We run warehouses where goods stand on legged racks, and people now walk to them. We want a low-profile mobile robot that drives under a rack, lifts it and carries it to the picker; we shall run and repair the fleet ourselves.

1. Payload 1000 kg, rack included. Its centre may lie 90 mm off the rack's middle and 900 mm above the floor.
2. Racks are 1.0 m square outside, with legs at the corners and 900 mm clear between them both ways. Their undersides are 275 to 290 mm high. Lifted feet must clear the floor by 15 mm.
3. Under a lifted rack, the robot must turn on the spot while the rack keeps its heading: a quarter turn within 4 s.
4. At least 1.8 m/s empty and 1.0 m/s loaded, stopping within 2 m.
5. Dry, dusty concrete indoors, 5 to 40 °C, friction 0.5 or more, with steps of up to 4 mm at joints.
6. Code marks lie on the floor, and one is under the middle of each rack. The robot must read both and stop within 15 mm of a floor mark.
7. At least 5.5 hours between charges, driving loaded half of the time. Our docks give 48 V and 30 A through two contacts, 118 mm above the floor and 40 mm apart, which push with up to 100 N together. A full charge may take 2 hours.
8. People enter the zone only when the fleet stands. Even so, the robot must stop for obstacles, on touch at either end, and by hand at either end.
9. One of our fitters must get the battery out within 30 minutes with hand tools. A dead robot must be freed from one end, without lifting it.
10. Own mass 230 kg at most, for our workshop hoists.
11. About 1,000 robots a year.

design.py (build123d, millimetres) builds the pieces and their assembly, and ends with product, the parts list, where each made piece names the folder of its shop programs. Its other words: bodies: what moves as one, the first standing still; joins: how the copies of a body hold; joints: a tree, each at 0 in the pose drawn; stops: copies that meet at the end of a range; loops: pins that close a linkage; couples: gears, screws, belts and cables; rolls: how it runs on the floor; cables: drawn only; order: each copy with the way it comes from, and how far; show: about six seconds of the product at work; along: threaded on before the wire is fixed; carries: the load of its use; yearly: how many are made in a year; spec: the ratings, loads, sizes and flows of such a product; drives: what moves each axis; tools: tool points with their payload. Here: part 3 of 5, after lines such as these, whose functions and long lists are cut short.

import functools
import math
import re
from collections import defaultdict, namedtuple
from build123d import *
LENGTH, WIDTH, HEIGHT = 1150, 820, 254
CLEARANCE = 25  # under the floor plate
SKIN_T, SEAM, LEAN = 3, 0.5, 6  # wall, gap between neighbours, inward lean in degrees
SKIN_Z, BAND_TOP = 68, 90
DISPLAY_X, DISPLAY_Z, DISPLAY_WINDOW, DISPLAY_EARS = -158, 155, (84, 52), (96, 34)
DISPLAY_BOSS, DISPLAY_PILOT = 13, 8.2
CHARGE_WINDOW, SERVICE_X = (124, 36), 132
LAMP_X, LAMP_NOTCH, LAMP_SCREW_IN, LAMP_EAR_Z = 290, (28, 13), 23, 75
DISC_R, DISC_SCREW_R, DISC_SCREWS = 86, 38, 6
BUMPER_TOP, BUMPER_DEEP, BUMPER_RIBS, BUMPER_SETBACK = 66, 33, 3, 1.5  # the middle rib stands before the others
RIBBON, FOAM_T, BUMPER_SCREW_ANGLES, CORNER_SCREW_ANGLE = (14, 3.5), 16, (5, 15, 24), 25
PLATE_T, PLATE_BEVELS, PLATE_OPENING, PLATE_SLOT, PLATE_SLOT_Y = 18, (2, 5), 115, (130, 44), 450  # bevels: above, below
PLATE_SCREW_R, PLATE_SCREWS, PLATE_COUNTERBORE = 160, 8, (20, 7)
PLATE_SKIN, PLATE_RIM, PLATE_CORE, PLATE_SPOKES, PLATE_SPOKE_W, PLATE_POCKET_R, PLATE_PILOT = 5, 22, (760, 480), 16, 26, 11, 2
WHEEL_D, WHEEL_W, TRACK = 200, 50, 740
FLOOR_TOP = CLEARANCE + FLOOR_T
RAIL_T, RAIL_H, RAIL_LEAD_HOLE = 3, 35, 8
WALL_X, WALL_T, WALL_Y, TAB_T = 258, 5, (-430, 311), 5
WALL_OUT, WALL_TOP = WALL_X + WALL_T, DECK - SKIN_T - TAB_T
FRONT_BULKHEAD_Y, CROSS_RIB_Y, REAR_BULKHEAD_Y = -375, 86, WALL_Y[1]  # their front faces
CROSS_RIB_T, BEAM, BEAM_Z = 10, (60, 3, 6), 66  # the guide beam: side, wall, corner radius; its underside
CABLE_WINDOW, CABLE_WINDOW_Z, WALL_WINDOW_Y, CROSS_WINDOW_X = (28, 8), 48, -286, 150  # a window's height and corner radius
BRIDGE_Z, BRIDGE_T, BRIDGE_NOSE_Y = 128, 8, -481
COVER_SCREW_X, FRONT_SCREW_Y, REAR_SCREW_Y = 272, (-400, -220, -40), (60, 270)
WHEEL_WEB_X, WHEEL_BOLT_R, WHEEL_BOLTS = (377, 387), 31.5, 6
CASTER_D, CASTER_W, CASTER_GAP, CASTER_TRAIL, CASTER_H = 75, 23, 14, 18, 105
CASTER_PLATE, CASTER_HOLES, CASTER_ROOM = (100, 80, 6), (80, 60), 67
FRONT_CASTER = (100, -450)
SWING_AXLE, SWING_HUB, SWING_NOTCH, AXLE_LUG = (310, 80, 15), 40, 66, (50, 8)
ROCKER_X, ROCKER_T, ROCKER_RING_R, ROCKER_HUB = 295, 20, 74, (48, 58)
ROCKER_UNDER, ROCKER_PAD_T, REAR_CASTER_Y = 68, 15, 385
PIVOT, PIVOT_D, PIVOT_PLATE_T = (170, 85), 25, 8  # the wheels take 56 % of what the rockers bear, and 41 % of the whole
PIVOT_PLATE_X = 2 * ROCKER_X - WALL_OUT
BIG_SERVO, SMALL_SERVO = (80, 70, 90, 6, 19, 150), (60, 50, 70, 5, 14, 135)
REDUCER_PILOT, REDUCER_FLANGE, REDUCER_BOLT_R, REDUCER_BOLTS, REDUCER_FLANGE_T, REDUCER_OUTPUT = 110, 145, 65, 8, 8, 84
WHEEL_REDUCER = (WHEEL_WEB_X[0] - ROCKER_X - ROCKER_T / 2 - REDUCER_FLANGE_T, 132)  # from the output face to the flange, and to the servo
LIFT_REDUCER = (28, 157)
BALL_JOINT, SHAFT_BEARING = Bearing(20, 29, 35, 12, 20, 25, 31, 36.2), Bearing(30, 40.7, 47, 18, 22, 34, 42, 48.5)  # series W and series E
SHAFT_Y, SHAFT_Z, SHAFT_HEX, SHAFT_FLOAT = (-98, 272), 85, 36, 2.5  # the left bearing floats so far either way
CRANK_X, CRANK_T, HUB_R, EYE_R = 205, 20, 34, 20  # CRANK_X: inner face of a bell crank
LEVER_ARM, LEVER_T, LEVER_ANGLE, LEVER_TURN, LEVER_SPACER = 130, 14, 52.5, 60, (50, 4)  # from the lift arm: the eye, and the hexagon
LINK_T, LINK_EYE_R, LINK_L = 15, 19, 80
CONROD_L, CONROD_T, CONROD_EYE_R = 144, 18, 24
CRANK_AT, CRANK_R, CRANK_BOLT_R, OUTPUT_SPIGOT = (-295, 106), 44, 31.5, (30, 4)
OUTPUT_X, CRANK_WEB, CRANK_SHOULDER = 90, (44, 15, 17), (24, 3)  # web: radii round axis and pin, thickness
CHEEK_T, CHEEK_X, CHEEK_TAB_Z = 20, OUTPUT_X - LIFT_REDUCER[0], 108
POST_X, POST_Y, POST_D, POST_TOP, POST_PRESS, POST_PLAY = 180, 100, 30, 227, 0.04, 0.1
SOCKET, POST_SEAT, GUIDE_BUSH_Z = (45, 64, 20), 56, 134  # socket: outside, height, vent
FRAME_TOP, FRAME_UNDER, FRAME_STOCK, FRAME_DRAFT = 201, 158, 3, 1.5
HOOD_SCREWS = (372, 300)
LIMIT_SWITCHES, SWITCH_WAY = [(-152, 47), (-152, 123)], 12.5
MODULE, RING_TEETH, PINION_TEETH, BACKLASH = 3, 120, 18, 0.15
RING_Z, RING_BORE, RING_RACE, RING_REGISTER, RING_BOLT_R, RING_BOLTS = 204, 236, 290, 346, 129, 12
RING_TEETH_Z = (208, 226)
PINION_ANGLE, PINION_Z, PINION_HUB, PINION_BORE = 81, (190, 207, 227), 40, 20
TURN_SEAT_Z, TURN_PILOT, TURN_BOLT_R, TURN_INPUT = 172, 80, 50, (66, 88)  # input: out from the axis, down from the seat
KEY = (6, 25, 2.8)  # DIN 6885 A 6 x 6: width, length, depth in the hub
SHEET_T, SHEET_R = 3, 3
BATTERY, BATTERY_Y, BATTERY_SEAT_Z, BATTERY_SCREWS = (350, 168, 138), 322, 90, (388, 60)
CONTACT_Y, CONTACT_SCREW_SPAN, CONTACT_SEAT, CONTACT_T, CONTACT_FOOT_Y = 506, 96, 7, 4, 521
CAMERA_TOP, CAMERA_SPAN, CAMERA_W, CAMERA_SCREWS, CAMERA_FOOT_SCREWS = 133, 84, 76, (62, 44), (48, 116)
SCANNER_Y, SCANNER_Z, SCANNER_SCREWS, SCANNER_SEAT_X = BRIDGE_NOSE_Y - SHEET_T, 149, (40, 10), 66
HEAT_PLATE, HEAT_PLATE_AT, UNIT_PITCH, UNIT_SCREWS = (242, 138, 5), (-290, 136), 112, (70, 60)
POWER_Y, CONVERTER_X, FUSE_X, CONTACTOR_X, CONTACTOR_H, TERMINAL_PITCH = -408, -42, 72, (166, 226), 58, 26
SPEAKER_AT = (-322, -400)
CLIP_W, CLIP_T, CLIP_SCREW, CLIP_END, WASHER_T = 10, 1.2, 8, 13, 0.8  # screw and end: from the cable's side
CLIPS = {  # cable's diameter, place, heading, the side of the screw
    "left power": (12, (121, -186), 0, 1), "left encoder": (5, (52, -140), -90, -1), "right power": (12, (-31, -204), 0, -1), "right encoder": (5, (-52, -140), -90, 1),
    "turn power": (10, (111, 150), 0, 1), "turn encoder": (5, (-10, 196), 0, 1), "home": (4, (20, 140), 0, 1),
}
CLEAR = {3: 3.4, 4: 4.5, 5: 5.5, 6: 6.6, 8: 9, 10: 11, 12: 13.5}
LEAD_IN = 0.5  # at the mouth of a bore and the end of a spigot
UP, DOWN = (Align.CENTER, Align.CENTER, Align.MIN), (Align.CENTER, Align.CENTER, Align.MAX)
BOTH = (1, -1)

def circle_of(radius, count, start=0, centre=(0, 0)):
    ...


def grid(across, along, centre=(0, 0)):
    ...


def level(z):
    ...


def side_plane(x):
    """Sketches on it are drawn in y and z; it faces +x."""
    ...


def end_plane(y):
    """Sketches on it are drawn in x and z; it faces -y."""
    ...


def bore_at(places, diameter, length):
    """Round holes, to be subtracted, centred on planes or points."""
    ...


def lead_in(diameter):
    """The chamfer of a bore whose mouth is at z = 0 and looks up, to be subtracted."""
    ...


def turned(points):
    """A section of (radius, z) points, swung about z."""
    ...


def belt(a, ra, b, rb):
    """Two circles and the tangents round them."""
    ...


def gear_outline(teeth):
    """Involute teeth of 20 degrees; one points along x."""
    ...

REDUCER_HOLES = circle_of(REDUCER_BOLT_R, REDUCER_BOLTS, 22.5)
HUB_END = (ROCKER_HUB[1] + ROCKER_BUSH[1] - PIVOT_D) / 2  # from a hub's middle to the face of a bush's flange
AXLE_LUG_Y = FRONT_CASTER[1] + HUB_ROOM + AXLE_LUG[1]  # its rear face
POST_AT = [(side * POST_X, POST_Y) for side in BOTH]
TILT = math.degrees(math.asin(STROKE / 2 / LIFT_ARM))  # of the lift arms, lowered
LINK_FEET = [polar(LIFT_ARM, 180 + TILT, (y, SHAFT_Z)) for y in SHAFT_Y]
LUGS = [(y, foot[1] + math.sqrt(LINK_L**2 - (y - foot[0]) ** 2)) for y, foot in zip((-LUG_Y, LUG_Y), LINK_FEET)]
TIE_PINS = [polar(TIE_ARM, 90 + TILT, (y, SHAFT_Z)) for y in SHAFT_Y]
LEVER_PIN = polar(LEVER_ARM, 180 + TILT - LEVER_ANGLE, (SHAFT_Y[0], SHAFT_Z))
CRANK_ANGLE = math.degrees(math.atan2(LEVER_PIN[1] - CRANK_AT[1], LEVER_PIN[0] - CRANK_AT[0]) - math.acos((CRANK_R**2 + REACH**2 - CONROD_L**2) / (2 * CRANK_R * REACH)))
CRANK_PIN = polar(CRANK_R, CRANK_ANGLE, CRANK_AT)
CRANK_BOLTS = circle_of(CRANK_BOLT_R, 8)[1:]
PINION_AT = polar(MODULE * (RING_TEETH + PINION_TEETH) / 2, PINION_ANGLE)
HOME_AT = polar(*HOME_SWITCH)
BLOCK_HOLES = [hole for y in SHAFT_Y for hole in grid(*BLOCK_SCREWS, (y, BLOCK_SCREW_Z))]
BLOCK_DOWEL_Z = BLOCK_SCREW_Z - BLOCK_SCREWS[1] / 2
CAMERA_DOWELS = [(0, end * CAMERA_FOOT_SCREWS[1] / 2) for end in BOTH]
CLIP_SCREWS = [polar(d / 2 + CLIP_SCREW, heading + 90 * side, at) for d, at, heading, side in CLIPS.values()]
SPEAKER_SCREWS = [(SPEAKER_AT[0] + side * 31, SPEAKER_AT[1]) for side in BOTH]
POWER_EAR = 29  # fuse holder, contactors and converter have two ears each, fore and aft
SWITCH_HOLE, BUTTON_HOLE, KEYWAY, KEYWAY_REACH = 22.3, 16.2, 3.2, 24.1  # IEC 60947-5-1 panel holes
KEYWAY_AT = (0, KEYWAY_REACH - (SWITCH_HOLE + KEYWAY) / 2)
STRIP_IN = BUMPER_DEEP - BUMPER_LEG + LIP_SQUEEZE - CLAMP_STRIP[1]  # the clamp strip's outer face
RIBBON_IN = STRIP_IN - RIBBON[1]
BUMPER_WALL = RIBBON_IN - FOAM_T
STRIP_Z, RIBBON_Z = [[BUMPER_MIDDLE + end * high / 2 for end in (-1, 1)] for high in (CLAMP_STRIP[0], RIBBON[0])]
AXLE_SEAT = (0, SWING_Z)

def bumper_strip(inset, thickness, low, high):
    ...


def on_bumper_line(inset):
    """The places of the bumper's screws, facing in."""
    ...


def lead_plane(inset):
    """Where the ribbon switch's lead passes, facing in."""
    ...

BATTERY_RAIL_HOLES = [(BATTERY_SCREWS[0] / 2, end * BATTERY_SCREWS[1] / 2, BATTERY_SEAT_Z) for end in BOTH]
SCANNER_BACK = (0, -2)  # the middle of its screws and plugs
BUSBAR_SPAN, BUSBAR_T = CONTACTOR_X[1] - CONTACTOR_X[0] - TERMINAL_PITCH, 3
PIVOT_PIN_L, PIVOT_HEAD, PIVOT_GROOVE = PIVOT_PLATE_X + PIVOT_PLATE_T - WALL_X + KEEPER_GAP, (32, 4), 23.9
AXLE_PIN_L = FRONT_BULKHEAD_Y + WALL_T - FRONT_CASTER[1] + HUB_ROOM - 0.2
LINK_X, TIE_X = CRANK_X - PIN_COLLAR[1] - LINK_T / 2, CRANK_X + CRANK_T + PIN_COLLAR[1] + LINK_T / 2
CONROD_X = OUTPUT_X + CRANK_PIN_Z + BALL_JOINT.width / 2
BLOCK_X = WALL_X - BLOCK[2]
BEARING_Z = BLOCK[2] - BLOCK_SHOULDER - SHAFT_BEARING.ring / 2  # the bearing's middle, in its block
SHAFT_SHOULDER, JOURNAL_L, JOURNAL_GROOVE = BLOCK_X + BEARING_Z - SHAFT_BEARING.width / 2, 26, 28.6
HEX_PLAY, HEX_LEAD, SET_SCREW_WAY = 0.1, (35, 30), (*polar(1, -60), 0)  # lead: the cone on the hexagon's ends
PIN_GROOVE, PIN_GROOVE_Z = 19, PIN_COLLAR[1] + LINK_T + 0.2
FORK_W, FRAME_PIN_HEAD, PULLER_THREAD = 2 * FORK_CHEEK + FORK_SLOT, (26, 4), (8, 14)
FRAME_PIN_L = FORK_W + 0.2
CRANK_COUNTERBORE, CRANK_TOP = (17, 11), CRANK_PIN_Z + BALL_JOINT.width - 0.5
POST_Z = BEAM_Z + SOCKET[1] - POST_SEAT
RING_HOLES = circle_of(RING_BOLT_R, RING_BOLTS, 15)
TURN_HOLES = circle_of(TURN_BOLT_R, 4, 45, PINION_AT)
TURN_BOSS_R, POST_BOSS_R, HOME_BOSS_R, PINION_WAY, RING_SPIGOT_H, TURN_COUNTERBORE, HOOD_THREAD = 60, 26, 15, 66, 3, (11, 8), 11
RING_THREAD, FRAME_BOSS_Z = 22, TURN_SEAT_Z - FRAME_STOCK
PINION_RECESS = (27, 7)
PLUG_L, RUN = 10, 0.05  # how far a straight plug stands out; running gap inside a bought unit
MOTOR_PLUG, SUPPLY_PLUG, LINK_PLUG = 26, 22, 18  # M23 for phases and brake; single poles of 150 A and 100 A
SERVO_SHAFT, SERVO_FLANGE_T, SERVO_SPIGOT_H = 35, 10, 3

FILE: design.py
LIFT_SERVO_PLUGS = {"power": ((39, 0, -104), (1, 0, 0), MOTOR_PLUG, (0, 0, 1)), "encoder": ((38, 0, -138), (1, 0, 0), 15, (0, -1, 0))}
WHEEL_SERVO_PLUGS = {"power": ((18, 0, -BIG_SERVO[5]), (0, 0, -1), MOTOR_PLUG, (-1, 0, 0)), "encoder": ((16, 28, -BIG_SERVO[5]), (0, 0, -1), 15)}
SMALL_SERVO_PLUGS = {"power": ((-29, 0, -88), (-1, 0, 0), 22, (0, 0, 1)), "encoder": ((-28, 0, -123), (-1, 0, 0), 15, (0, -1, 0))}


def spigot_of(diameter, high):
    """Stands on z = 0, with a lead-in at its end."""
    return turned([(0, 0), (diameter / 2, 0), (diameter / 2, high - LEAD_IN), (diameter / 2 - LEAD_IN, high), (0, high)])


def outlet(place, way, diameter, turn=None):
    """Where the cable leaves a straight or an angled plug, and which way."""
    if turn is None:
        return Vector(place) + Vector(way) * PLUG_L, way
    return Vector(place) + Vector(way) * (diameter / 2 + 6) + Vector(turn) * 1.5 * diameter, turn


def plug_bodies(plugs):
    """Keyed plugs in their sockets: {name: (place, way out, diameter)}, and for an angled one the way of its cable."""
    with BuildPart() as bodies:
        for place, way, diameter, *turn in plugs.values():
            with Locations(Plane(place, z_dir=way).offset(-1)):
                Cylinder(diameter / 2, (diameter + 6 if turn else PLUG_L / 2) + 1, align=UP)
            end, out = outlet(place, way, diameter, *turn)
            with Locations(Plane(end, z_dir=out)):
                Cylinder(diameter / 2 - 1.2, 1.5 * diameter if turn else PLUG_L, align=DOWN)
    return bodies.part


def servo_rotor(size, gap=0):
    shaft, length = size[4] / 2, size[5]
    return turned([(0, SERVO_SHAFT), (shaft + gap, SERVO_SHAFT), (shaft + gap, gap - 14), (size[0] / 4 + gap, gap - 14), (size[0] / 4 + gap, -length / 2 - gap), (7.5 + gap, -length / 2 - gap), (7.5 + gap, 12 - length - gap), (0, 12 - length - gap)])


def servo_case(size, plugs):
    """Flange at z = 0; behind it stator, spring brake and encoder."""
    flange, spigot, circle, screw, _, length = size
    with BuildPart() as case:
        for side, top, deep in ((flange, 0, 0.54 * length), (flange - 2, 0, length - 26), (flange - 4, 0, length)):
            with BuildSketch(level(top)):
                Rectangle(side, side)
                Circle(0.65 * flange, mode=Mode.INTERSECT)
            extrude(amount=-deep)
        add(spigot_of(spigot, SERVO_SPIGOT_H))
        with PolarLocations(circle / 2, 4, 45):
            Cylinder(CLEAR[screw] / 2, SERVO_FLANGE_T, align=DOWN, mode=Mode.SUBTRACT)
            with Locations((5, 0, -SERVO_FLANGE_T)):
                Box(2 * screw + 11, 2 * screw + 1, length, align=DOWN, mode=Mode.SUBTRACT)
        add(plug_bodies(plugs))
        add(servo_rotor(size, RUN), mode=Mode.SUBTRACT)
    return case.part


def make_wheel_servo_case():
    return servo_case(BIG_SERVO, WHEEL_SERVO_PLUGS)


def make_lift_servo_case():
    return servo_case(BIG_SERVO, LIFT_SERVO_PLUGS)


def shaft_key(size, gap=0):
    with BuildPart() as key:
        with Locations((0, 0, 8 - 100 * gap)):
            Box(size[4] / 2 + 2.3 + gap, size[3] + gap, 25 + 110 * gap, align=(Align.MIN, Align.CENTER, Align.MIN))
    return key.part


def make_big_servo_rotor():
    return servo_rotor(BIG_SERVO) + shaft_key(BIG_SERVO)


def make_small_servo_case():
    return servo_case(SMALL_SERVO, SMALL_SERVO_PLUGS)


def make_small_servo_rotor():
    return servo_rotor(SMALL_SERVO) + shaft_key(SMALL_SERVO)


def input_hub(servo, gap=0):
    """Hub and sun shaft, drawn from the servo's flange."""
    shaft = 0 if gap else servo[4] / 2
    inner = [(0, 6 - gap)] if gap else [(0, SERVO_SHAFT + 1), (shaft, SERVO_SHAFT + 1), (shaft, 6)]
    return turned([*inner, (17 + gap, 6 - gap), (17 + gap, 40 + gap), (8 + gap, 40 + gap), (8 + gap, 54 + gap), (0, 54 + gap)])


def make_reducer_input(servo):
    return input_hub(servo) - shaft_key(servo, RUN)


def servo_seat(servo):
    """What a reducer's input face gives up for the servo's spigot, shaft and screws."""
    with BuildPart() as seat:
        Cylinder(servo[1] / 2 + RUN, SERVO_SPIGOT_H + 1, align=UP)
        Cylinder(servo[4] / 2 + 4, 10, align=UP)
        add(input_hub(servo, RUN))
        with PolarLocations(servo[2] / 2, 4, 45):
            Cylinder(servo[3] / 2, 16, align=UP)
    return seat.part


def carrier(length, gap=0):
    """Output flange and planet carrier, with its face at z = 0."""
    radius, rear = REDUCER_OUTPUT / 2 + gap, 44 - length - gap
    return turned([(0, gap), (radius, gap), (radius, gap - 20), (radius + 4, gap - 20), (radius + 4, rear), (0, rear)])


def reducer_housing(size, hole):
    """Planetary reducer with a flange output on two taper roller bearings behind a lip seal."""
    nose, length = size
    with BuildPart() as housing:
        with Locations((0, 0, -8)):
            Cylinder(REDUCER_PILOT / 2 - 0.02, length - 30, align=DOWN)
        chamfer(housing.edges().filter_by(GeomType.CIRCLE), 2 * LEAD_IN)
        with Locations((0, 0, -nose)):
            Cylinder(REDUCER_FLANGE / 2, REDUCER_FLANGE_T, align=DOWN)
            with Locations(*REDUCER_HOLES):
                Hole(hole / 2, REDUCER_FLANGE_T)
        with BuildSketch(level(-length)):
            Rectangle(BIG_SERVO[0], BIG_SERVO[0])
            Circle(0.65 * BIG_SERVO[0], mode=Mode.INTERSECT)
        extrude(amount=24)
        add(carrier(length, RUN), mode=Mode.SUBTRACT)
        with Locations((0, 0, -length)):
            add(servo_seat(BIG_SERVO), mode=Mode.SUBTRACT)
    return housing.part


def reducer_output(size, holes, screw):
    with BuildPart() as output:
        add(carrier(size[1]))
        add(spigot_of(OUTPUT_SPIGOT[0] - 0.04, OUTPUT_SPIGOT[1]))
        with Locations(*holes):
            Cylinder(screw / 2, 19, align=DOWN, mode=Mode.SUBTRACT)
        with Locations((0, 0, -size[1])):
            add(input_hub(BIG_SERVO, 0.5), mode=Mode.SUBTRACT)
    return output.part


WHEEL_HOLES = circle_of(WHEEL_BOLT_R, WHEEL_BOLTS)
DISC_HOLES = circle_of(DISC_SCREW_R, DISC_SCREWS, 30)


def make_wheel_reducer_housing():
    return reducer_housing(WHEEL_REDUCER, CLEAR[6])


def make_wheel_reducer_output():
    return reducer_output(WHEEL_REDUCER, WHEEL_HOLES, 8)


def make_lift_reducer_housing():
    return reducer_housing(LIFT_REDUCER, 6)


def make_lift_reducer_output():
    return reducer_output(LIFT_REDUCER, CRANK_BOLTS, 10)


TURN_SHAFT_TOP = PINION_Z[2] - PINION_RECESS[1] - 0.5 - TURN_SEAT_Z
KEY_Z = PINION_Z[0] - TURN_SEAT_Z + 15
TURN_INPUT_PLANE = Plane((-TURN_INPUT[0], 0, -TURN_INPUT[1]), x_dir=(0, 1, 0), z_dir=(1, 0, 0))


def turn_spindle(gap=0):
    low, shoulder = -TURN_INPUT[1] - 20 - gap, PINION_Z[0] - TURN_SEAT_Z
    return turned([(0, TURN_SHAFT_TOP), (PINION_BORE / 2 - 0.01, TURN_SHAFT_TOP), (PINION_BORE / 2 - 0.01, shoulder), (15 + gap, shoulder), (15 + gap, gap - 12), (32 + gap, gap - 12), (32 + gap, -50 - gap), (11 + gap, -50 - gap), (11 + gap, low), (0, low)])


def make_turn_reducer_housing():
    """Right-angle planetary reducer; its flange bears at z = 0."""
    with BuildPart() as housing:
        with BuildSketch():
            RectangleRounded(90, 90, 10)
            with PolarLocations(TURN_BOLT_R, 4, 45):
                Circle(3, mode=Mode.SUBTRACT)
        extrude(amount=-12)
        add(spigot_of(TURN_PILOT - 0.04, 3))
        Cylinder(42, 58, align=DOWN)
        with BuildSketch(level(-TURN_INPUT[1])):
            RectangleRounded(72, 72, 6)
        extrude(amount=32, both=True)
        with BuildSketch(TURN_INPUT_PLANE):
            RectangleRounded(SMALL_SERVO[0], SMALL_SERVO[0], 4)
        extrude(amount=32)
        add(turn_spindle(RUN), mode=Mode.SUBTRACT)
        with Locations(TURN_INPUT_PLANE):
            add(servo_seat(SMALL_SERVO), mode=Mode.SUBTRACT)
    return housing.part


def make_turn_reducer_output():
    with BuildPart() as output:
        add(turn_spindle())
        with BuildSketch(side_plane(PINION_BORE / 2 - 3.5)):
            with Locations((0, KEY_Z)):
                SlotOverall(KEY[1], KEY[0], rotation=90)
        extrude(amount=5, mode=Mode.SUBTRACT)
        with Locations((0, 0, TURN_SHAFT_TOP)):
            Hole(3, 16)
    return output.part


RING_INNER_H, RING_TOP, RING_SCREW_SEAT = 28, HEIGHT - PLATE_T + PLATE_PILOT, 17


def ring_race(gap=0):
    radius = RING_RACE / 2 + gap
    return turned([(RING_BORE / 2 - gap, -gap), (radius, -gap), (radius, 11), (radius + 5, 16), (radius, 21), (radius, RING_INNER_H + 200 * gap), (RING_BORE / 2 - gap, RING_INNER_H + 200 * gap)])


def make_inner_ring():
    """Fixed half of the four-point slewing ring, on z = 0."""
    with BuildPart() as ring:
        add(ring_race())
        add(lead_in(RING_BORE), rotation=(180, 0, 0), mode=Mode.SUBTRACT)
        with Locations(*[(x, y, RING_INNER_H) for x, y in RING_HOLES]):
            CounterBoreHole(CLEAR[10] / 2, 8.5, RING_INNER_H - RING_SCREW_SEAT)
        with Locations(Plane((RING_BORE / 2 + 1, 0, 16), z_dir=(-1, 0, 0))):
            Cylinder(4.5, 6, align=UP)  # grease nipple
            Cylinder(3, 14, align=UP)
    return ring.part


@functools.cache
def make_toothed_ring():
    low, high = [z - RING_Z for z in RING_TEETH_Z]
    with BuildPart() as ring:
        extrude(level(low) * gear_outline(RING_TEETH), high - low, dir=(0, 0, 1))
        with Locations((0, 0, high)):
            add(spigot_of(RING_REGISTER, RING_TOP - RING_TEETH_Z[1]))
        add(ring_race(2 * RUN), mode=Mode.SUBTRACT)
        Cylinder(RING_BORE / 2, 100, mode=Mode.SUBTRACT)
        with Locations((0, 0, RING_TOP - RING_Z)):
            with PolarLocations(PLATE_SCREW_R, PLATE_SCREWS):
                Hole(5, 20)
        with Locations((*HOME_AT, low)):
            Cylinder(7, 6, align=UP, mode=Mode.SUBTRACT)  # the home switch sees this hole
    return ring.part


TREAD = 15
WHEEL_FACES = [(TRACK + side * WHEEL_W) / 2 - WHEEL_WEB_X[0] for side in (-1, 1)]


def make_wheel_centre():
    """Cast-iron centre of a drive wheel; its web bears at z = 0."""
    (inner, outer), web, rim = WHEEL_FACES, WHEEL_WEB_X[1] - WHEEL_WEB_X[0], WHEEL_D / 2 - TREAD
    with BuildPart() as centre:
        add(turned([(OUTPUT_SPIGOT[0] / 2, 0), (rim - 12, 0), (rim - 8, -4), (rim - 6, inner), (rim, inner), (rim, outer), (rim - 7, outer), (rim - 10, web), (OUTPUT_SPIGOT[0] / 2, web)]))
        add(lead_in(OUTPUT_SPIGOT[0]), rotation=(180, 0, 0), mode=Mode.SUBTRACT)
        add(bore_at(WHEEL_HOLES, CLEAR[8], 30), mode=Mode.SUBTRACT)
        add(bore_at(DISC_HOLES, 4, 30), mode=Mode.SUBTRACT)
    return centre.part


def make_wheel_tread():
    (inner, outer), radius = WHEEL_FACES, WHEEL_D / 2
    return turned([(radius - TREAD, inner), (radius - 3, inner), (radius, inner + 3), (radius, outer - 3), (radius - 3, outer), (radius - TREAD, outer)])


CASTER_AXLE = (0, -CASTER_TRAIL, CASTER_D / 2 - CASTER_H)


def caster_race(gap=0):
    return turned([(0, gap - 6.1), (10 + gap, gap - 6.1), (10 + gap, gap - 13), (24 + gap, gap - 13), (24 + gap, -17 - gap), (0, -17 - gap)])


def make_caster_plate():
    """Top plate with the king pin and its race, under z = 0."""
    with BuildPart() as plate:
        with BuildSketch():
            RectangleRounded(*CASTER_PLATE[:2], 8)
            with GridLocations(*CASTER_HOLES, 2, 2):
                Circle(CLEAR[8] / 2, mode=Mode.SUBTRACT)
        extrude(amount=-CASTER_PLATE[2])
        add(caster_race(0.1))
    return plate.part


def make_caster_fork():
    with BuildPart() as fork:
        with Locations((0, 0, -CASTER_PLATE[2] - RUN)):
            Cylinder(32, 17, align=DOWN)
        extrude(Plane.YZ * belt((0, -32), 20, CASTER_AXLE[1:], 14), CASTER_GAP / 2 - 0.1, dir=(1, 0, 0), both=True)
        add(caster_race(0.1 + RUN), mode=Mode.SUBTRACT)
        with Locations(Plane(CASTER_AXLE, z_dir=(1, 0, 0))):
            Cylinder(6 + RUN, 30, mode=Mode.SUBTRACT)
    return fork.part


def make_caster_wheels():
    """Twin wheels on their axle, which lies along z."""
    inner, outer, radius = CASTER_GAP / 2, CASTER_GAP / 2 + CASTER_W, CASTER_D / 2
    half = [(6, inner), (radius - 2, inner), (radius, inner + 2), (radius, outer - 2), (radius - 2, outer), (radius - 10, outer), (radius - 12, outer - 3), (0, outer - 3)]
    return turned(half + [(r, -z) for r, z in reversed(half)])


# ---------------------------------------------------------------- Bought electric units

def box_unit(size, plugs, ears=(), screw=4, base=None):
    """A case on z = 0, with a foot that reaches out to its screws."""
    with BuildPart() as unit:
        with BuildSketch():
            RectangleRounded(*size[:2], 3)
        extrude(amount=size[2])
        chamfer(unit.edges().group_by(Axis.Z)[-1], 1)
        if base:
            with BuildSketch():
                RectangleRounded(*base, 4)
                with Locations(*ears):
                    Circle(CLEAR[screw] / 2, mode=Mode.SUBTRACT)
            extrude(amount=EAR_T)
        add(plug_bodies(plugs))
    return unit.part


EAR_T, UNIT, DRIVE, UNIT_THREAD = 3, (96, 92, 45), (100, 92, 62), 10


def unit_plugs(size, under=(), outer=(), front=(), nose=1):
    """Signal plugs of a wall-mounted unit: under it (along, out), on its lid (along, up), and toward the nose (up, out)."""
    return {**{name: ((x, -size[1] / 2, z), (0, -1, 0), 13) for name, x, z in under}, **{name: ((x, y, size[2]), (0, 0, 1), 12) for name, x, y in outer},
            **{name: ((nose * size[0] / 2, y, z), (nose, 0, 0), 13) for name, y, z in front}}


def drive_plugs(motors, toward):
    """Power plugs of a drive: its motors' hang on the lid, and the links on its top point toward the other drive."""
    return {**{name: ((x, -10, DRIVE[2]), (0, 0, 1), MOTOR_PLUG, (0, -1, 0)) for name, x in motors},
            **{name: ((toward * 14, DRIVE[1] / 2, z), (0, 1, 0), LINK_PLUG, (toward, 0, 0)) for name, z in (("plus link", 50), ("minus link", 20))}}


WHEEL_DRIVE_PLUGS = {
    **unit_plugs(DRIVE, [("left encoder", -20, 48), ("right encoder", -20, 22)], [("bus link", 26, 30)], [("bus", 20, 46), ("converter", 20, 18), ("speed", -20, 32)], -1),
    **drive_plugs([("right power", -4), ("left power", 36)], 1),
    "plus": ((-14, DRIVE[1] / 2, 44), (0, 1, 0), SUPPLY_PLUG, (-1, 0, 0)), "minus": ((16, -DRIVE[1] / 2, 34), (0, -1, 0), SUPPLY_PLUG)}
LIFT_DRIVE_PLUGS = {**unit_plugs(DRIVE, [("lift encoder", -16, 22), ("turn encoder", -16, 48), ("home", 16, 35)], [("bus link", -26, 30)]), **drive_plugs([("lift power", -36), ("turn power", 4)], -1)}
MAIN_PLUGS = unit_plugs(UNIT, [("floor camera", -13, 32), ("rack camera", 3, 32), ("battery", 19, 32), ("rear lamps", 35, 32), ("lowered", -39, 16), ("raised", -39, 36)],
                        [("scanner", 10, 36), ("display", 10, 20), ("left antenna", 10, 4), ("right antenna", 10, -12), ("board", 10, -28), ("speaker", -20, -36), ("link", 30, -38)])
SAFETY_PLUGS = unit_plugs(UNIT, [("rear stop", -39, 32), ("rear bumper", -23, 32), ("speed", -7, 32)], [("link", -24, -38)],
                          [("front stop", 36, 36), ("first contactor", 36, 12), ("second contactor", 18, 24), ("scanner", -4, 36), ("board", -16, 14), ("front bumper", -36, 32)])


def make_wall_unit(size, plugs):
    """Its base gives the heat off to the heat plate."""
    with BuildPart() as unit:
        add(box_unit(size, plugs))
        add(bore_at(grid(*UNIT_SCREWS), 5, 2 * UNIT_THREAD), mode=Mode.SUBTRACT)
    return unit.part


def on_battery_side(side, y, z, diameter, *turn):
    return (side * BATTERY[0] / 2, y, z), (side, 0, 0), diameter, *turn


# Every plug sits high on a side or on the back, where a hand reaches it when the rear cover is off.
BATTERY_PLUGS = {"plus": on_battery_side(1, -54, 118, SUPPLY_PLUG, (0, -1, 0)), "minus": on_battery_side(1, -54, 82, SUPPLY_PLUG, (0, -1, 0)), "switch": on_battery_side(1, 60, 118, 12),
                 "bus": on_battery_side(-1, -60, 118, 12), "service": on_battery_side(-1, 46, 118, 16, (0, 1, 0)),
                 "charge plus": ((92, BATTERY[1] / 2, 86), (0, 1, 0), 16), "charge minus": ((-92, BATTERY[1] / 2, 86), (0, 1, 0), 16)}


def make_battery():
    """Steel case, standing on z = 0, with an ear on each rail."""
    with BuildPart() as battery:
        with BuildSketch():
            RectangleRounded(*BATTERY[:2], 6)
        extrude(amount=BATTERY[2])
        chamfer(battery.edges().filter_by(Plane.XY), 2)
        with BuildSketch(level(BATTERY_SEAT_Z - FLOOR_TOP - SHEET_T)):
            RectangleRounded(BATTERY_SCREWS[0] + 22, BATTERY_SCREWS[1] + 22, 6)
            with GridLocations(*BATTERY_SCREWS, 2, 2):
                Circle(CLEAR[6] / 2, mode=Mode.SUBTRACT)
        extrude(amount=EAR_T)
        with Locations(*[(side * 110, 0, BATTERY[2]) for side in BOTH]):
            Box(30, 90, 18, align=DOWN, mode=Mode.SUBTRACT)  # grips
        add(plug_bodies(BATTERY_PLUGS))
    return battery.part


CONTACT_BLOCK = (CHARGE_WINDOW[0] - 6, CHARGE_WINDOW[1] - 6, 46)
CONTACT_PADS = [(side * 20, 0, CONTACT_BLOCK[2]) for side in BOTH]
CONTACT_PLUGS = {name: ((side * CONTACT_BLOCK[0] / 2, 0, 14), (side, 0, 0), 15) for name, side in (("plus", -1), ("minus", 1))}


def make_contact_block():
    with BuildPart() as block:
        add(box_unit(CONTACT_BLOCK, CONTACT_PLUGS))
        with Locations((0, 0, CONTACT_BLOCK[2])):
            with GridLocations(CONTACT_SCREW_SPAN, 0, 2, 1):
                CounterBoreHole(CLEAR[5] / 2, 5, CONTACT_BLOCK[2] - CONTACT_SEAT)
        with Locations(*CONTACT_PADS):
            add(make_contact_pad(), mode=Mode.SUBTRACT)
    return block.part


def make_contact_pad():
    with BuildPart() as pad:
        with BuildSketch():
            RectangleRounded(32, 24, 3)
        extrude(amount=3)
        Box(12, 8, 8, align=DOWN)
        with Locations((0, 0, -8)):
            Box(18, 14, 2, align=DOWN)  # moulded into the block
    return pad.part


CAMERA, CAMERA_EAR_T = (52, 52, 40), 6

CAMERA_PLUGS = {"ethernet": ((-CAMERA[0] / 2, 0, 22), (-1, 0, 0), 14)}
CAMERA_CLEAR = [hole for hole in grid(*CAMERA_SCREWS) if hole[0] * hole[1] > 0]
CAMERA_TAPPED = [(x, -y) for x, y in CAMERA_CLEAR]


def make_camera():
    """Code reader with a ring lamp; two of them bolt back to back."""
    with BuildPart() as camera:
        add(box_unit(CAMERA, CAMERA_PLUGS))
        with BuildSketch():
            RectangleRounded(CAMERA_SCREWS[0] + 10, CAMERA_SCREWS[1] + 10, 4)
        extrude(amount=CAMERA_EAR_T)
        add(bore_at(CAMERA_CLEAR, CLEAR[4], 14), mode=Mode.SUBTRACT)
        add(bore_at(CAMERA_TAPPED, 4, 14), mode=Mode.SUBTRACT)
        with Locations((0, 0, CAMERA[2])):
            Cylinder(23, 6, align=UP)
            Cylinder(9, 12, align=UP)
    return camera.part


SCANNER_PLUGS = {name: ((side * 7, SCANNER_BACK[1], 0), (0, 0, -1), 11) for name, side in (("fields", -1), ("ethernet", 1))}


def make_scanner():
    """Its back bears at z = 0 and y points up."""
    with BuildPart() as scanner:
        with BuildSketch(Plane.XZ.offset(28)):
            with Locations((0, 28)):
                RectangleRounded(56, 56, 3)
        extrude(amount=-34)
        with Locations(Plane((0, 6, 30), z_dir=(0, 1, 0))):
            Cone(21, 25, 18, align=UP)
            with Locations((0, 0, 18)):
                Cylinder(26, 4, align=UP)
        add(bore_at(grid(*SCANNER_SCREWS, SCANNER_BACK), 4, 20), mode=Mode.SUBTRACT)
        add(plug_bodies(SCANNER_PLUGS))
    return scanner.part


DISPLAY_PLUGS = {"data": ((0, 8, -12), (0, 0, -1), 12)}


def make_display():
    """Its ears bear at z = 0; the screen stands forward into the window."""
    with BuildPart() as display:
        with BuildSketch():
            RectangleRounded(DISPLAY_EARS[0] + 8, DISPLAY_EARS[1] + 10, 3)
            with GridLocations(*DISPLAY_EARS, 2, 2):
                Circle(CLEAR[3] / 2, mode=Mode.SUBTRACT)
        extrude(amount=-2)
        with BuildSketch(level(-12)):
            RectangleRounded(DISPLAY_WINDOW[0] - 4, DISPLAY_WINDOW[1] - 2, 2)
        extrude(amount=10 + DISPLAY_BOSS)
        add(plug_bodies(DISPLAY_PLUGS))
    return display.part


def panel_barrel(diameter, deep, flange, high):
    return turned([(0, high), (flange / 2 - 1, high), (flange / 2, high - 1), (flange / 2, 0), (diameter / 2, 0), (diameter / 2, -deep), (0, -deep)])


SWITCH_BARREL, STOP_COLLAR, CONTACTS = 14, (41, 7), (30, 30, 26)
SWITCH_PLUGS = {"contacts": ((0, 15, -32), (0, 1, 0), 10)}


def keyed_barrel(flange, high):
    """A 22 mm barrel, with the nose that sits in the panel's keyway."""
    with BuildPart() as barrel:
        add(panel_barrel(22, SWITCH_BARREL, flange, high))
        with Locations((0, KEYWAY_AT[1] - 1)):
            Box(KEYWAY - 1.2, 4.2, SKIN_T - 0.5, align=DOWN)
    return barrel.part


def make_stop_collar():
    return keyed_barrel(*STOP_COLLAR)


def make_stop_head():
    with BuildPart() as head:
        with Locations((0, 0, STOP_COLLAR[1])):
            Cylinder(9, 8, align=UP)
            with Locations((0, 0, 6)):
                Cylinder(15, 13, align=UP)
        fillet(head.edges().group_by(Axis.Z)[-1], 7)
    return head.part


def switch_block(size, plugs):
    """Contacts, with a ring that screws onto the barrel and clamps the panel."""
    with BuildPart() as block:
        with Locations((0, 0, -SWITCH_BARREL - 1)):
            Box(*size, align=DOWN)
        fillet(block.edges().filter_by(Axis.Z), 3)
        with Locations((0, 0, -SKIN_T)):
            Cylinder(14.5, SWITCH_BARREL + 1 - SKIN_T, align=DOWN)
            Cylinder(11, SWITCH_BARREL + 1 - SKIN_T, align=DOWN, mode=Mode.SUBTRACT)
        add(plug_bodies(plugs))
    return block.part


def make_contacts():
    return switch_block(CONTACTS, SWITCH_PLUGS)


def make_isolator_knob():
    with BuildPart() as knob:
        add(keyed_barrel(38, 6))
        with BuildSketch(level(6)):
            SlotOverall(34, 9, rotation=90)
        extrude(amount=14, taper=3)
    return knob.part


RELEASE_PLUGS = {name: ((side * 7, 15, -30), (0, 1, 0), 10) for name, side in (("service", 1), ("board", -1))}


def make_key_switch():
    """With its key drawn out."""
    with BuildPart() as lock:
        add(keyed_barrel(30, 4))
        Cylinder(9.5, 10, align=UP)
        with Locations((0, 0, 10)):
            Box(2, 8, 8, align=DOWN, mode=Mode.SUBTRACT)
    return lock.part


SOCKET_DEEP, BUTTON_DEEP = 22, 28


def make_service_socket():
    """With its dust cap on."""
    with BuildPart() as socket:
        add(keyed_barrel(30, 3))
        Cylinder(12, 8, align=UP)
        Cylinder(10, SOCKET_DEEP, align=DOWN)
    return socket.part


def make_button():
    with BuildPart() as button:
        add(panel_barrel(16, 15, 18, 2))
        Cylinder(7, BUTTON_DEEP, align=DOWN)
        Cylinder(6, 2.6, align=UP)
    return button.part


LAMP_PLUGS = {name: ((side * 8.5, 7, -16), (0, 0, -1), 6) for name, side in (("left", 1), ("right", -1))}


def make_lamp():
    """Smoked marker lamp in a notch of the band; y points up from the band's lower edge."""
    seat = LAMP_EAR_Z - SKIN_Z
    with BuildPart() as lamp:
        with Locations((0, 0.5, -3)):
            Box(LAMP_NOTCH[0] - 3, LAMP_NOTCH[1] - 1.5, 13, align=(Align.CENTER, Align.MIN, Align.MAX))
        with BuildSketch(Plane.XZ.offset(-seat)):
            with Locations((0, 4 - LAMP_SCREW_IN)):
                SlotCenterToCenter(8, 7.5, rotation=90)
            with Locations((0, -LAMP_SCREW_IN)):
                Circle(CLEAR[3] / 2, mode=Mode.SUBTRACT)
        extrude(amount=3)
        add(plug_bodies(LAMP_PLUGS))
    return lamp.part


def make_ribbon_switch():
    return bumper_strip(RIBBON_IN, RIBBON[1], *RIBBON_Z)


def make_lead_sleeve():
    """Lines the lead's way through rail and clamp strip; its flange lies above z = 0."""
    radius, deep = RAIL_LEAD_HOLE / 2, BUMPER_DEEP + RAIL_T - STRIP_IN
    return turned([(radius - 2, 1.5), (radius + 2, 1.5), (radius + 2, 0), (radius, 0), (radius, 1 - deep), (radius - 0.5, -deep), (radius - 2, -deep)])


def make_foam_strip():
    return bumper_strip(BUMPER_WALL, FOAM_T, *RIBBON_Z)


PROXIMITY_L = 60


def make_proximity_switch():
    """Its face is z = 0."""
    return turned([(0, 0), (5.5, 0), (6, -0.5), (6, 8 - PROXIMITY_L), (4.5, 8 - PROXIMITY_L), (4.5, -PROXIMITY_L), (0, -PROXIMITY_L)])


POWER_EARS = [(0, end * POWER_EAR) for end in BOTH]
CONVERTER_PLUGS = {"plus": ((45, 0, 14), (1, 0, 0), 10), "minus": ((30, 0, 34), (0, 0, 1), 10), "out": ((-30, 0, 34), (0, 0, 1), 12)}
FUSE_PLUGS = {"in": ((-18, 0, 20), (0, 0, 1), SUPPLY_PLUG, (0, 1, 0)), "out": ((16, 0, 20), (0, 0, 1), SUPPLY_PLUG), "tap": ((-34, 0, 14), (-1, 0, 0), 10)}
CONTACTOR_PLUGS = {"coil and mirror contact": ((-13, -16, 36), (0, -1, 0), 10)}


def make_converter():
    with BuildPart() as converter:
        add(box_unit((90, 46, 34), CONVERTER_PLUGS, POWER_EARS, 4, (40, 2 * POWER_EAR + 10)))
        with Locations((0, 0, 34)):
            with GridLocations(7, 0, 6, 1):
                Box(3.5, 50, 16, mode=Mode.SUBTRACT)
    return converter.part


def make_fuse_holder():
    return box_unit((68, 30, 20), FUSE_PLUGS, POWER_EARS, 4, (20, 2 * POWER_EAR + 10))


def make_contactor():
    with BuildPart() as contactor:
        Cylinder(22, CONTACTOR_H - 4, align=UP)
        with BuildSketch():
            SlotOverall(2 * POWER_EAR + 12, 16, rotation=90)
        extrude(amount=EAR_T)
        add(bore_at(POWER_EARS, CLEAR[4], 10), mode=Mode.SUBTRACT)
        with Locations((0, 0, CONTACTOR_H)):
            with GridLocations(TERMINAL_PITCH, 0, 2, 1):
                Cylinder(7, 5, align=DOWN)
                Hole(3, 10)
        add(plug_bodies(CONTACTOR_PLUGS))
    return contactor.part


LUG_L, LUG_R = 27, 5


def make_cable_lug():
    """Its barrel points along x."""
    with BuildPart() as lug:
        with BuildSketch():
            with Locations((4, 0)):
                SlotCenterToCenter(8, 14)
            Circle(CLEAR[6] / 2, mode=Mode.SUBTRACT)
        extrude(amount=BUSBAR_T)
        with Locations(Plane((11, 0, LUG_R), z_dir=(1, 0, 0))):
            Cylinder(LUG_R, LUG_L - 11, align=UP)
    return lug.part


ANTENNA_PLUGS = {"coax": ((-6, 0, 9), (-1, 0, 0), 7)}


def make_antenna():
    with BuildPart() as antenna:
        add(turned([(0, -6), (3, -6), (3, 0), (7, 0), (7, 16), (5, 20), (4, 66), (0, 68)]))
        add(plug_bodies(ANTENNA_PLUGS))
    return antenna.part


SPEAKER_PLUGS = {"lead": ((-10, 0, 18), (0, 0, 1), 8)}


def make_speaker():
    with BuildPart() as speaker:
        Cylinder(25, 18, align=UP)
        with BuildSketch():
            SlotOverall(74, 14)
        extrude(amount=EAR_T)
        add(bore_at([(x - SPEAKER_AT[0], 0) for x, _ in SPEAKER_SCREWS], CLEAR[4], 10), mode=Mode.SUBTRACT)
        Cone(22, 8, 8, align=UP, mode=Mode.SUBTRACT)
        add(plug_bodies(SPEAKER_PLUGS))
    return speaker.part


# ---------------------------------------------------------------- Places, in the order of assembly

PLACES, BODIES, JOINS, ORDER = defaultdict(list), defaultdict(list, chassis=[]), [], []
HERE, HALF_TURN, FLIP = Location(), Rot(0, 0, 180), Rot(180, 0, 0)
SIDES, ENDS = {1: "left", -1: "right"}, {"front": HERE, "rear": HALF_TURN}
ABOVE, BELOW = (0, 0, 1), (0, 0, -1)


def copies(name, places, body="chassis"):
    """Enters copies of a piece, and gives their names."""
    places = [places] if isinstance(places, Location) else places
    names = [f"{name}-{len(PLACES[name]) + k + 1}" for k in range(len(places))]
    PLACES[name] += places
    BODIES[body] += names
    return names


def join(kind, names, *others):
    JOINS.extend([name, other, kind] for name in names for other in others)
    return names


def way_of(frame, local=ABOVE):
    return [round(v, 5) for v in Plane(frame).from_local_coords(local) - frame.position]


def step(names, way=None, travel=40):
    """Put in from that way, or along a path of several moves."""
    if way is None:
        return {"put": names}
    if isinstance(way, Location):
        return step(names, way_of(way), travel)
    return {"put": names, "path": way} if isinstance(way[0], tuple) else {"put": names, "from": way, "travel": travel}


def bench(name, steps):
    """A group that is built aside."""
    ORDER.append({"group": name, "steps": steps})
    return ["@" + name]


def across(side, x, y=0, z=0):
    """On the left or right side, facing out, with its y up."""
    return Location(Plane((side * x, y, z), x_dir=(0, side, 0), z_dir=(side, 0, 0)))


def upright(x, at=(0, 0), angle=0):
    """For what is drawn in y and z."""
    return Location(side_plane(x)) * Pos(*at) * Rot(0, 0, angle)


def screws(name, frame, holes, z=0, body="chassis", turn=HERE, travel=None):
    """Screws whose heads bear at this z of the frame, and their step."""
    return step(copies(name, [frame * Pos(x, y, z) * turn for x, y in holes], body), frame * turn, travel or float(name.split("x")[-1]) + 1)


def screws_on_washers(holes, z):
    """M4 into the floor, through something that ends at this z."""
    return [step(copies("Washer M4", [Pos(*at, z) for at in holes]), ABOVE), screws("Cap screw M4x8", HERE, holes, z + WASHER_T)]


def battery_rail(end, floor):
    frame = Pos(0, BATTERY_MIDDLE) * ENDS[end]
    rail = join("weld", copies("Battery rail", frame), *floor)
    nuts = join("press", copies("Clinch nut M6", [frame * Pos(x, y, z - SHEET_T) * FLIP for x, y, z in BATTERY_RAIL_HOLES]), *rail)
    return bench(rail[0].lower(), [step(rail), step(nuts, BELOW, 10)])


def guide_beam(rib):
    beam = join("weld", copies("Guide beam", Pos(0, POST_Y, BEAM_Z + BEAM[0] / 2)), *rib, "Wall-1", "Wall-2")
    return bench("guide beam", [step(beam), step(join("weld", copies("Post socket", [Pos(*at, BEAM_Z) for at in POST_AT]), *beam), ABOVE, 70)])


def weld_chassis():
    floor = copies("Floor", Pos(0, 0, CLEARANCE))
    plates = {"Cross rib": CROSS_RIB_Y + CROSS_RIB_T, "Rear bulkhead": REAR_BULKHEAD_Y + WALL_T, "Front bulkhead": FRONT_BULKHEAD_Y + WALL_T, "Axle lug": AXLE_LUG_Y}
    rib, rear, front, lug = [join("weld", copies(name, Location(end_plane(y))), *floor) for name, y in plates.items()]
    walls = join("weld", copies("Wall", [upright(WALL_X), upright(-WALL_OUT)]), *floor, *rib, *rear, *front)
    pivots = join("weld", copies("Pivot plate", [upright(PIVOT_PLATE_X), upright(-PIVOT_PLATE_X - PIVOT_PLATE_T)]), *floor, *rib, *rear)
    stays = join("weld", copies("Bridge rib", [upright(AXLE_LUG[0] / 2 - WALL_T), upright(-AXLE_LUG[0] / 2)]), *floor, *front, *lug)
    cheek = join("weld", copies("Gearmotor cheek", upright(CHEEK_X)), *floor, *front)
    bridge = join("weld", copies("Caster bridge", Pos(0, 0, BRIDGE_Z)), *walls, *front, *stays, *lug, *cheek)
    tabs = [tab for side, wall in zip(BOTH, walls) for tab in join("weld", copies("Cover tab", [Pos(side * WALL_X, y, WALL_TOP) * Rot(0, 0, 90 - side * 90) for y in FRONT_SCREW_Y + REAR_SCREW_Y]), wall)]
    rails = join("weld", copies("Bumper rail", [HALF_TURN, HERE]), *floor)
    prop = join("weld", copies("Stop prop", upright(-WALL_OUT)), walls[1])
    ORDER.extend([step(floor)] + [step(names, ABOVE, 200) for names in (rib + rear + front + lug, walls + pivots + stays + cheek, guide_beam(rib), bridge, tabs + rails + prop)])
    ORDER.extend([step(battery_rail(end, floor), ABOVE, 200) for end in ENDS])


def fit_bumper(end):
    """The clamp strip is screwed on loosely, the bumper's lips are pushed in behind it, and the screws are tightened."""
    turn = ENDS[end] * HALF_TURN
    out, strip = way_of(turn, (0, 1, 0)), copies("Clamp strip", turn)
    ribbon = join("glue", copies("Ribbon switch", turn), *strip)
    foam = join("glue", copies("Foam strip", turn), *ribbon)
    ORDER.append(step(bench(f"{end} switch strip", [step(strip), step(ribbon, out, 180), step(foam, out, 180)]), out, 180))
    ORDER.append(step(copies("Bumper", turn), out, 180))
    for seat in on_bumper_line(BUMPER_DEEP + RAIL_T + 0.15):
        ORDER.append(screws("Cap screw M4x10", turn * Location(seat), [(0, 0)]))
    seat = turn * Location(lead_plane(BUMPER_DEEP + RAIL_T))
    ORDER.append(step(join("press", copies("Lead sleeve", seat), *strip), way_of(seat), 15))


def fit_cable_ways():
    """Edge guards in the four cable windows, and a clip at the fixed end of each moving loop."""
    guards = copies("Edge guard 5", [upright(x, (WALL_WINDOW_Y, CABLE_WINDOW_Z)) for x in (WALL_X, -WALL_OUT)])
    guards += copies("Edge guard 10", [Location(end_plane(CROSS_RIB_Y + CROSS_RIB_T)) * Pos(side * CROSS_WINDOW_X, CABLE_WINDOW_Z) for side in BOTH])
    ORDER.append({"put": guards, "in_place": "opened"})  # the strip is pressed on round the edge
    clips = [copy for d, at, heading, side in CLIPS.values() for copy in copies(f"Cable clip {d}", Pos(*at, FLOOR_TOP) * Rot(0, 0, heading + 90 * side))]
    ORDER.extend([step(clips, ABOVE), *screws_on_washers(CLIP_SCREWS, FLOOR_TOP + 2 * CLIP_T)])


def servo_on(name, size, frame, body, rotor_body):
    """A servo bolted to a reducer's input face; its keyed shaft slides into the input hub."""
    rotor = copies(f"{name} servo rotor", frame, rotor_body)
    screw = f"Cap screw M{size[3]}x20"
    return [step(copies(f"{name} servo", frame, body) + rotor, frame * FLIP), screws(screw, frame, circle_of(size[2] / 2, 4, 45), -SERVO_FLANGE_T, body, FLIP)]


def gearmotor(name, size, frame, servo, body, output_body, rotor_body, turn=0):
    reducer = copies(f"{name} reducer", frame, body) + copies(f"{name} reducer output", frame * Rot(0, 0, turn), output_body) + copies(f"{name} reducer input", servo, rotor_body)
    return bench(f"{output_body} gearmotor", [step(reducer), *servo_on(name, BIG_SERVO, servo, body, rotor_body)])


def pin_in(lever, frame, body):
    return step(join("press", copies("Link pin", frame, body), *lever), frame, CRANK_T + 1)


def rod_frame(x, start, end):
    return upright(x, start, math.degrees(math.atan2(end[1] - start[1], end[0] - start[0])))


def rod_on(name, x, start, end, body):
    """A rod with its two bushes, between two pins."""
    frame = rod_frame(x, start, end)
    rod = copies(name, frame, body)
    bushes = join("press", copies("Rod bush", [frame * Pos(along, 0, LINK_T) for along in (0, math.dist(start, end))], body), *rod)
    return bench(body, [step(rod), step(bushes, frame, LINK_T + 1)])


def bearing_in(name, bearing, housing, frame, body, ball_body):
    """A spherical bearing with its middle at the frame, pressed in from above, and its snap ring."""
    rings = join("press", copies(f"{name} ring", frame, body), *housing) + copies(f"{name} ball", frame, ball_body)
    return [step(rings, frame, 30), step(copies(f"{name} snap ring", frame * Pos(0, 0, bearing.ring / 2 + 0.05), body), frame, 10)]


def connecting_rod():
    on, frame = "connecting rod", rod_frame(CONROD_X, CRANK_PIN, LEVER_PIN)
    rod = copies("Connecting rod", frame * Pos(0, 0, -CONROD_T / 2), on)
    eyes = [bearing_in("Joint", BALL_JOINT, rod, frame * Pos(along, 0), on, body) for along, body in ((0, "crank"), (CONROD_L, "front shaft"))]
    return bench(on, [step(rod), *eyes[0], *eyes[1]])


def frame_pin(head, body):
    """The pin goes in from the side of its head, and takes its circlip on the other."""
    return [step(copies("Frame pin", head * FLIP, body), head, 100), step(copies("Pin circlip", head * FLIP * Pos(0, 0, FRAME_PIN_L + 0.05), body), head * FLIP, 5)]


def circlip_on(pin, body):
    return step(copies("Pin circlip", pin * Pos(0, 0, PIN_GROOVE_Z + 0.05), body), pin, 5)


def lever_on(name, frame, body, thickness=CRANK_T):
    lever, screw = copies(name, frame, body), frame * Location(Plane((0, 0, thickness / 2), z_dir=SET_SCREW_WAY).offset(HUB_R))
    return lever, lambda: step(copies("Set screw M8x16", screw, body), screw, 17)


def foot_pin(side, end):
    return across(side, CRANK_X, *LINK_FEET[end]) * FLIP


def tie_pin(side, end):
    return across(side, CRANK_X + CRANK_T, *TIE_PINS[end])


def fit_cross_shaft(end):
    """Levers and bearing blocks go onto the shaft on the bench; then the blocks are bolted between the walls."""
    body, at = f"{list(ENDS)[end]} shaft", (SHAFT_Y[end], SHAFT_Z)
    steps = [step(copies("Cross shaft", upright(0, at, TILT + 30), body))]
    if end == 0:
        (inner, first), (outer, second) = [lever_on("Drive lever", upright(x, at, TILT - LEVER_TURN), body, LEVER_T) for x in (CONROD_X - FORK_W / 2, CONROD_X + BALL_JOINT.width / 2)]
        spacer = copies("Lever spacer", upright(CONROD_X - BALL_JOINT.width / 2, at), body)
        steps += [step(names, (1, 0, 0), 170) for names in (inner, spacer, outer)] + [first(), second()]
    blocks = []
    for side, hand in SIDES.items():
        lever, lock = lever_on("Bell crank", upright(side * (CRANK_X + CRANK_T / 2) - CRANK_T / 2, at, TILT), body)
        crank = bench(f"{body} {hand} crank", [step(lever), pin_in(lever, foot_pin(side, end), body), pin_in(lever, tie_pin(side, end), body)])
        link = rod_on("Lift link", side * LINK_X - LINK_T / 2, LINK_FEET[end], LUGS[end], f"{list(ENDS)[end]} {hand} link")
        frame = across(side, BLOCK_X, *at)
        blocks += copies("Bearing block", frame)
        block = bench(f"{body} {hand} block", [step(blocks[-1:]), *bearing_in("Shaft", SHAFT_BEARING, blocks[-1:], frame * Pos(0, 0, BEARING_Z) * FLIP, "chassis", body)])
        steps += [step(crank, frame, 70), lock(), step(link, frame * FLIP, 22), circlip_on(foot_pin(side, end), body), step(block, frame, 32)]
    keeper = across(-1, SHAFT_SHOULDER + SHAFT_BEARING.width + 0.05, *at)
    return bench(body, [*steps, step(copies("Shaft circlip", keeper, body), keeper, 8)]), blocks


def fit_posts_and_switches():
    for k, at in enumerate(POST_AT):
        ORDER.append(step(join("press", copies("Guide post", Pos(*at, POST_Z)), f"Post socket-{k + 1}"), ABOVE, 200))
    ORDER.append(step(copies("Limit switch", LIMITS), (-1, 0, 0)))
    ORDER.append(step(copies("Switch nut", [across(-1, WALL_OUT, *at) for at in LIMIT_SWITCHES]), (-1, 0, 0), 30))
    ORDER.append(step(copies("Switch nut", [across(-1, WALL_X, *at) * FLIP for at in LIMIT_SWITCHES]), (1, 0, 0)))


def fit_lift():
    (front, front_blocks), (rear, rear_blocks) = fit_cross_shaft(0), fit_cross_shaft(1)
    linkage = [step(front), step(rear, ABOVE, 200)]
    for side, hand in SIDES.items():
        linkage += [step(rod_on("Tie rod", side * TIE_X - LINK_T / 2, *TIE_PINS, f"{hand} tie rod"), (side, 0, 0), 22), circlip_on(tie_pin(side, 0), "front shaft"), circlip_on(tie_pin(side, 1), "rear shaft")]
    ORDER.append(step(bench("linkage", linkage), ABOVE, 200))
    for k, side in enumerate(BOTH):
        wall = across(side, WALL_OUT)
        for y, block in zip(SHAFT_Y, (front_blocks[k], rear_blocks[k])):
            ORDER.append(step(join("press", copies("Dowel 8x20", across(side, WALL_OUT - 20, y, BLOCK_DOWEL_Z)), block), wall, 21))
        ORDER.append(screws("Cap screw M10x30", wall, [(side * y, z) for y, z in BLOCK_HOLES]))
    ORDER.append(step(gearmotor("Lift", LIFT_REDUCER, LIFT_FRAME, LIFT_SERVO, "chassis", "crank", "lift rotor", CRANK_ANGLE), ((-35, 0, 0), (0, 0, 200))))
    ORDER.append(screws("Cap screw M6x30", LIFT_FRAME, REDUCER_HOLES, CHEEK_T - LIFT_REDUCER[0]))
    frame, pin = LIFT_FRAME * Rot(0, 0, CRANK_ANGLE), upright(CONROD_X + BALL_JOINT.width / 2, CRANK_PIN)
    ORDER.append(step(copies("Crank", frame, "crank"), frame, 10))
    ORDER.append(screws("Cap screw M10x20", frame, CRANK_BOLTS, CRANK_WEB[2] - CRANK_COUNTERBORE[1], "crank", travel=100))
    ORDER.append(step(connecting_rod(), ((BALL_JOINT.width + 2, 0, 0), (0, 0, 200))) | {"turn": {"at": (CONROD_X, *CRANK_PIN), "axis": (1, 0, 0), "angle": 35}})
    ORDER.extend([step(copies("Crank washer", pin, "crank"), pin, 5), screws("Cap screw M8x14", pin, [(0, 0)], CRANK_WASHER[2], "crank")])
    ORDER.extend(frame_pin(upright(CONROD_X - FORK_W / 2, LEVER_PIN) * FLIP, "front shaft"))


def fit_lift_frame():
    """The frame takes bushes, turning drive and slewing ring on the bench, and is lowered over the posts."""
    on, shaft, servo = "lift frame", TURN_FRAME * Rot(0, 0, PINION_TURN), TURN_FRAME * Location(TURN_INPUT_PLANE)
    reducer = copies("Turn reducer", TURN_FRAME, on) + copies("Turn reducer output", shaft, "pinion") + copies("Turn reducer input", servo, "turn rotor")
    drive = bench("turning gearmotor", [step(reducer), *servo_on("Turn", SMALL_SERVO, servo, on, "turn rotor"), step(copies("Key", shaft * Pos(0, 0, KEY_Z), "pinion"), way_of(shaft, (1, 0, 0)), 10)])
    frame, recess = copies("Lift frame", HERE, on), PINION_Z[2] - PINION_RECESS[1]
    steps = [
        step(frame),
        step(join("press", copies("Guide bush", [Pos(*at, GUIDE_BUSH_Z) * FLIP for at in POST_AT], on), *frame), BELOW),
        step(drive, BELOW, 60),
        screws("Cap screw M6x30", HERE, TURN_HOLES, FRAME_TOP - TURN_COUNTERBORE[1], on),
        step(copies("Home switch", HOME, on), BELOW),
        step(copies("Switch nut", Pos(*HOME_AT, FRAME_TOP), on), ABOVE),
        step(copies("Switch nut", Pos(*HOME_AT, FRAME_BOSS_Z) * FLIP, on), BELOW),
        step(copies("Slewing ring", Pos(0, 0, RING_Z), on) + copies("Toothed ring", Pos(0, 0, RING_Z), "turntable"), ABOVE),
        screws("Cap screw M10x35", HERE, RING_HOLES, RING_Z + RING_SCREW_SEAT, on),
        step(copies("Pinion", shaft * Pos(0, 0, PINION_Z[0] - TURN_SEAT_Z), "pinion"), ABOVE, 45),
        step(copies("Pinion washer", Pos(*PINION_AT, recess), "pinion"), ABOVE),
        screws("Cap screw M6x16", HERE, [PINION_AT], recess + 1.5, "pinion"),
        step(copies("Hood standoff", [Pos(*at, RING_Z) for at in grid(*HOOD_SCREWS)], on), ABOVE),
    ]
    ORDER.append(step(bench(on, steps), ABOVE, 200))
    for side in BOTH:
        for lug in LUGS:
            ORDER.extend(frame_pin(across(side, LINK_X + FORK_W / 2, *lug), on))


def fit_caster(name, at, body):
    frame = Pos(*at, CASTER_H)
    caster = copies("Caster", frame, body) + copies("Caster fork", frame, f"{name} fork") + copies("Caster wheels", frame * Pos(*CASTER_AXLE) * Rot(0, 90, 0), f"{name} caster")
    return [step(caster, BELOW, 110), screws("Cap screw M8x20", frame, grid(*CASTER_HOLES), -CASTER_PLATE[2], body, FLIP)]


def hub_ends(hub, middle, body):
    """A flanged bush is pressed into each end of a hub, and a shim is greased onto its flange."""
    ends = (middle, middle * FLIP)
    bushes = [step(join("press", copies("Rocker bush", end * Pos(0, 0, ROCKER_HUB[1] / 2), body), *hub), end, 25) for end in ends]
    return bushes + [step(copies("Hub shim", end * Pos(0, 0, HUB_END), body), end, 5) for end in ends]


def fit_swing_axle():
    """Its pin is pressed in from behind the front bulkhead; the axle slides on from the nose."""
    on, pin, middle = "swing axle", Location(end_plane(FRONT_BULKHEAD_Y + WALL_T)) * Pos(*AXLE_SEAT), Location(end_plane(FRONT_CASTER[1])) * Pos(*AXLE_SEAT)
    axle = copies("Swing axle", Pos(0, 0, CASTER_H), on)
    hub = join("weld", copies("Axle hub", middle, on), *axle)
    ORDER.append(step(join("press", copies("Axle pin", pin), "Front bulkhead-1"), pin * FLIP, 125))
    ORDER.extend([step(bench(on, [step(axle), step(hub, BELOW), *hub_ends(hub, middle, on)]), pin, 200), step(copies("Pivot circlip", pin * Pos(0, 0, AXLE_PIN_L + 0.05)), pin, 6)])


def fit_running_gear(side):
    hand, frame, pin = SIDES[side], wheel_frame(side), across(side, PIVOT_PLATE_X + PIVOT_PLATE_T, *PIVOT) * FLIP
    on, wheel = f"{hand} rocker", f"{hand} wheel"
    rocker = copies("Rocker", upright(side * ROCKER_X), on)
    ORDER.append(step(bench(on, [step(rocker), *hub_ends(rocker, upright(side * ROCKER_X, PIVOT), on)]), ABOVE, 200))
    ORDER.extend([step(join("press", copies("Pivot pin", pin), f"Pivot plate-{1 + BOTH.index(side)}"), (side, 0, 0), 90), step(copies("Pivot circlip", pin * Pos(0, 0, PIVOT_PIN_L + 0.05)), pin, 6)])
    ORDER.append(step(gearmotor("Wheel", WHEEL_REDUCER, frame, wheel_servo(side), on, wheel, f"{hand} rotor"), frame, 330))
    ORDER.append(screws("Cap screw M6x25", frame, REDUCER_HOLES, -WHEEL_REDUCER[0], on))
    ORDER.append(step(copies("Wheel centre", frame, wheel) + copies("Wheel tread", frame, wheel), frame))
    ORDER.append(screws("Cap screw M8x25", frame, WHEEL_HOLES, WHEEL_WEB_X[1] - WHEEL_WEB_X[0], wheel))
    ORDER.extend(fit_caster(f"front {hand}", (side * FRONT_CASTER[0], FRONT_CASTER[1]), "swing axle"))
    ORDER.extend(fit_caster(f"rear {hand}", (side * ROCKER_X, REAR_CASTER_Y), on))


def fit_cameras():
    up, down = CAMERAS
    steps = [step(copies("Camera bracket", HERE)), step(copies("Camera", up), ABOVE), step(copies("Camera", down), BELOW, 110)]
    for frame in CAMERAS:
        steps += [step(copies("Washer M4", [frame * Pos(*at, CAMERA_EAR_T) for at in CAMERA_CLEAR]), frame), screws("Cap screw M4x16", frame, CAMERA_CLEAR, CAMERA_EAR_T + WASHER_T)]
    ORDER.append(step(join("press", copies("Dowel 4x10", [Pos(*at, CLEARANCE) for at in CAMERA_DOWELS]), "Floor-1"), ABOVE))
    ORDER.append(step(bench("cameras", steps), ABOVE, 200))
    ORDER.extend(screws_on_washers(grid(*CAMERA_FOOT_SCREWS), FLOOR_TOP + SHEET_T))
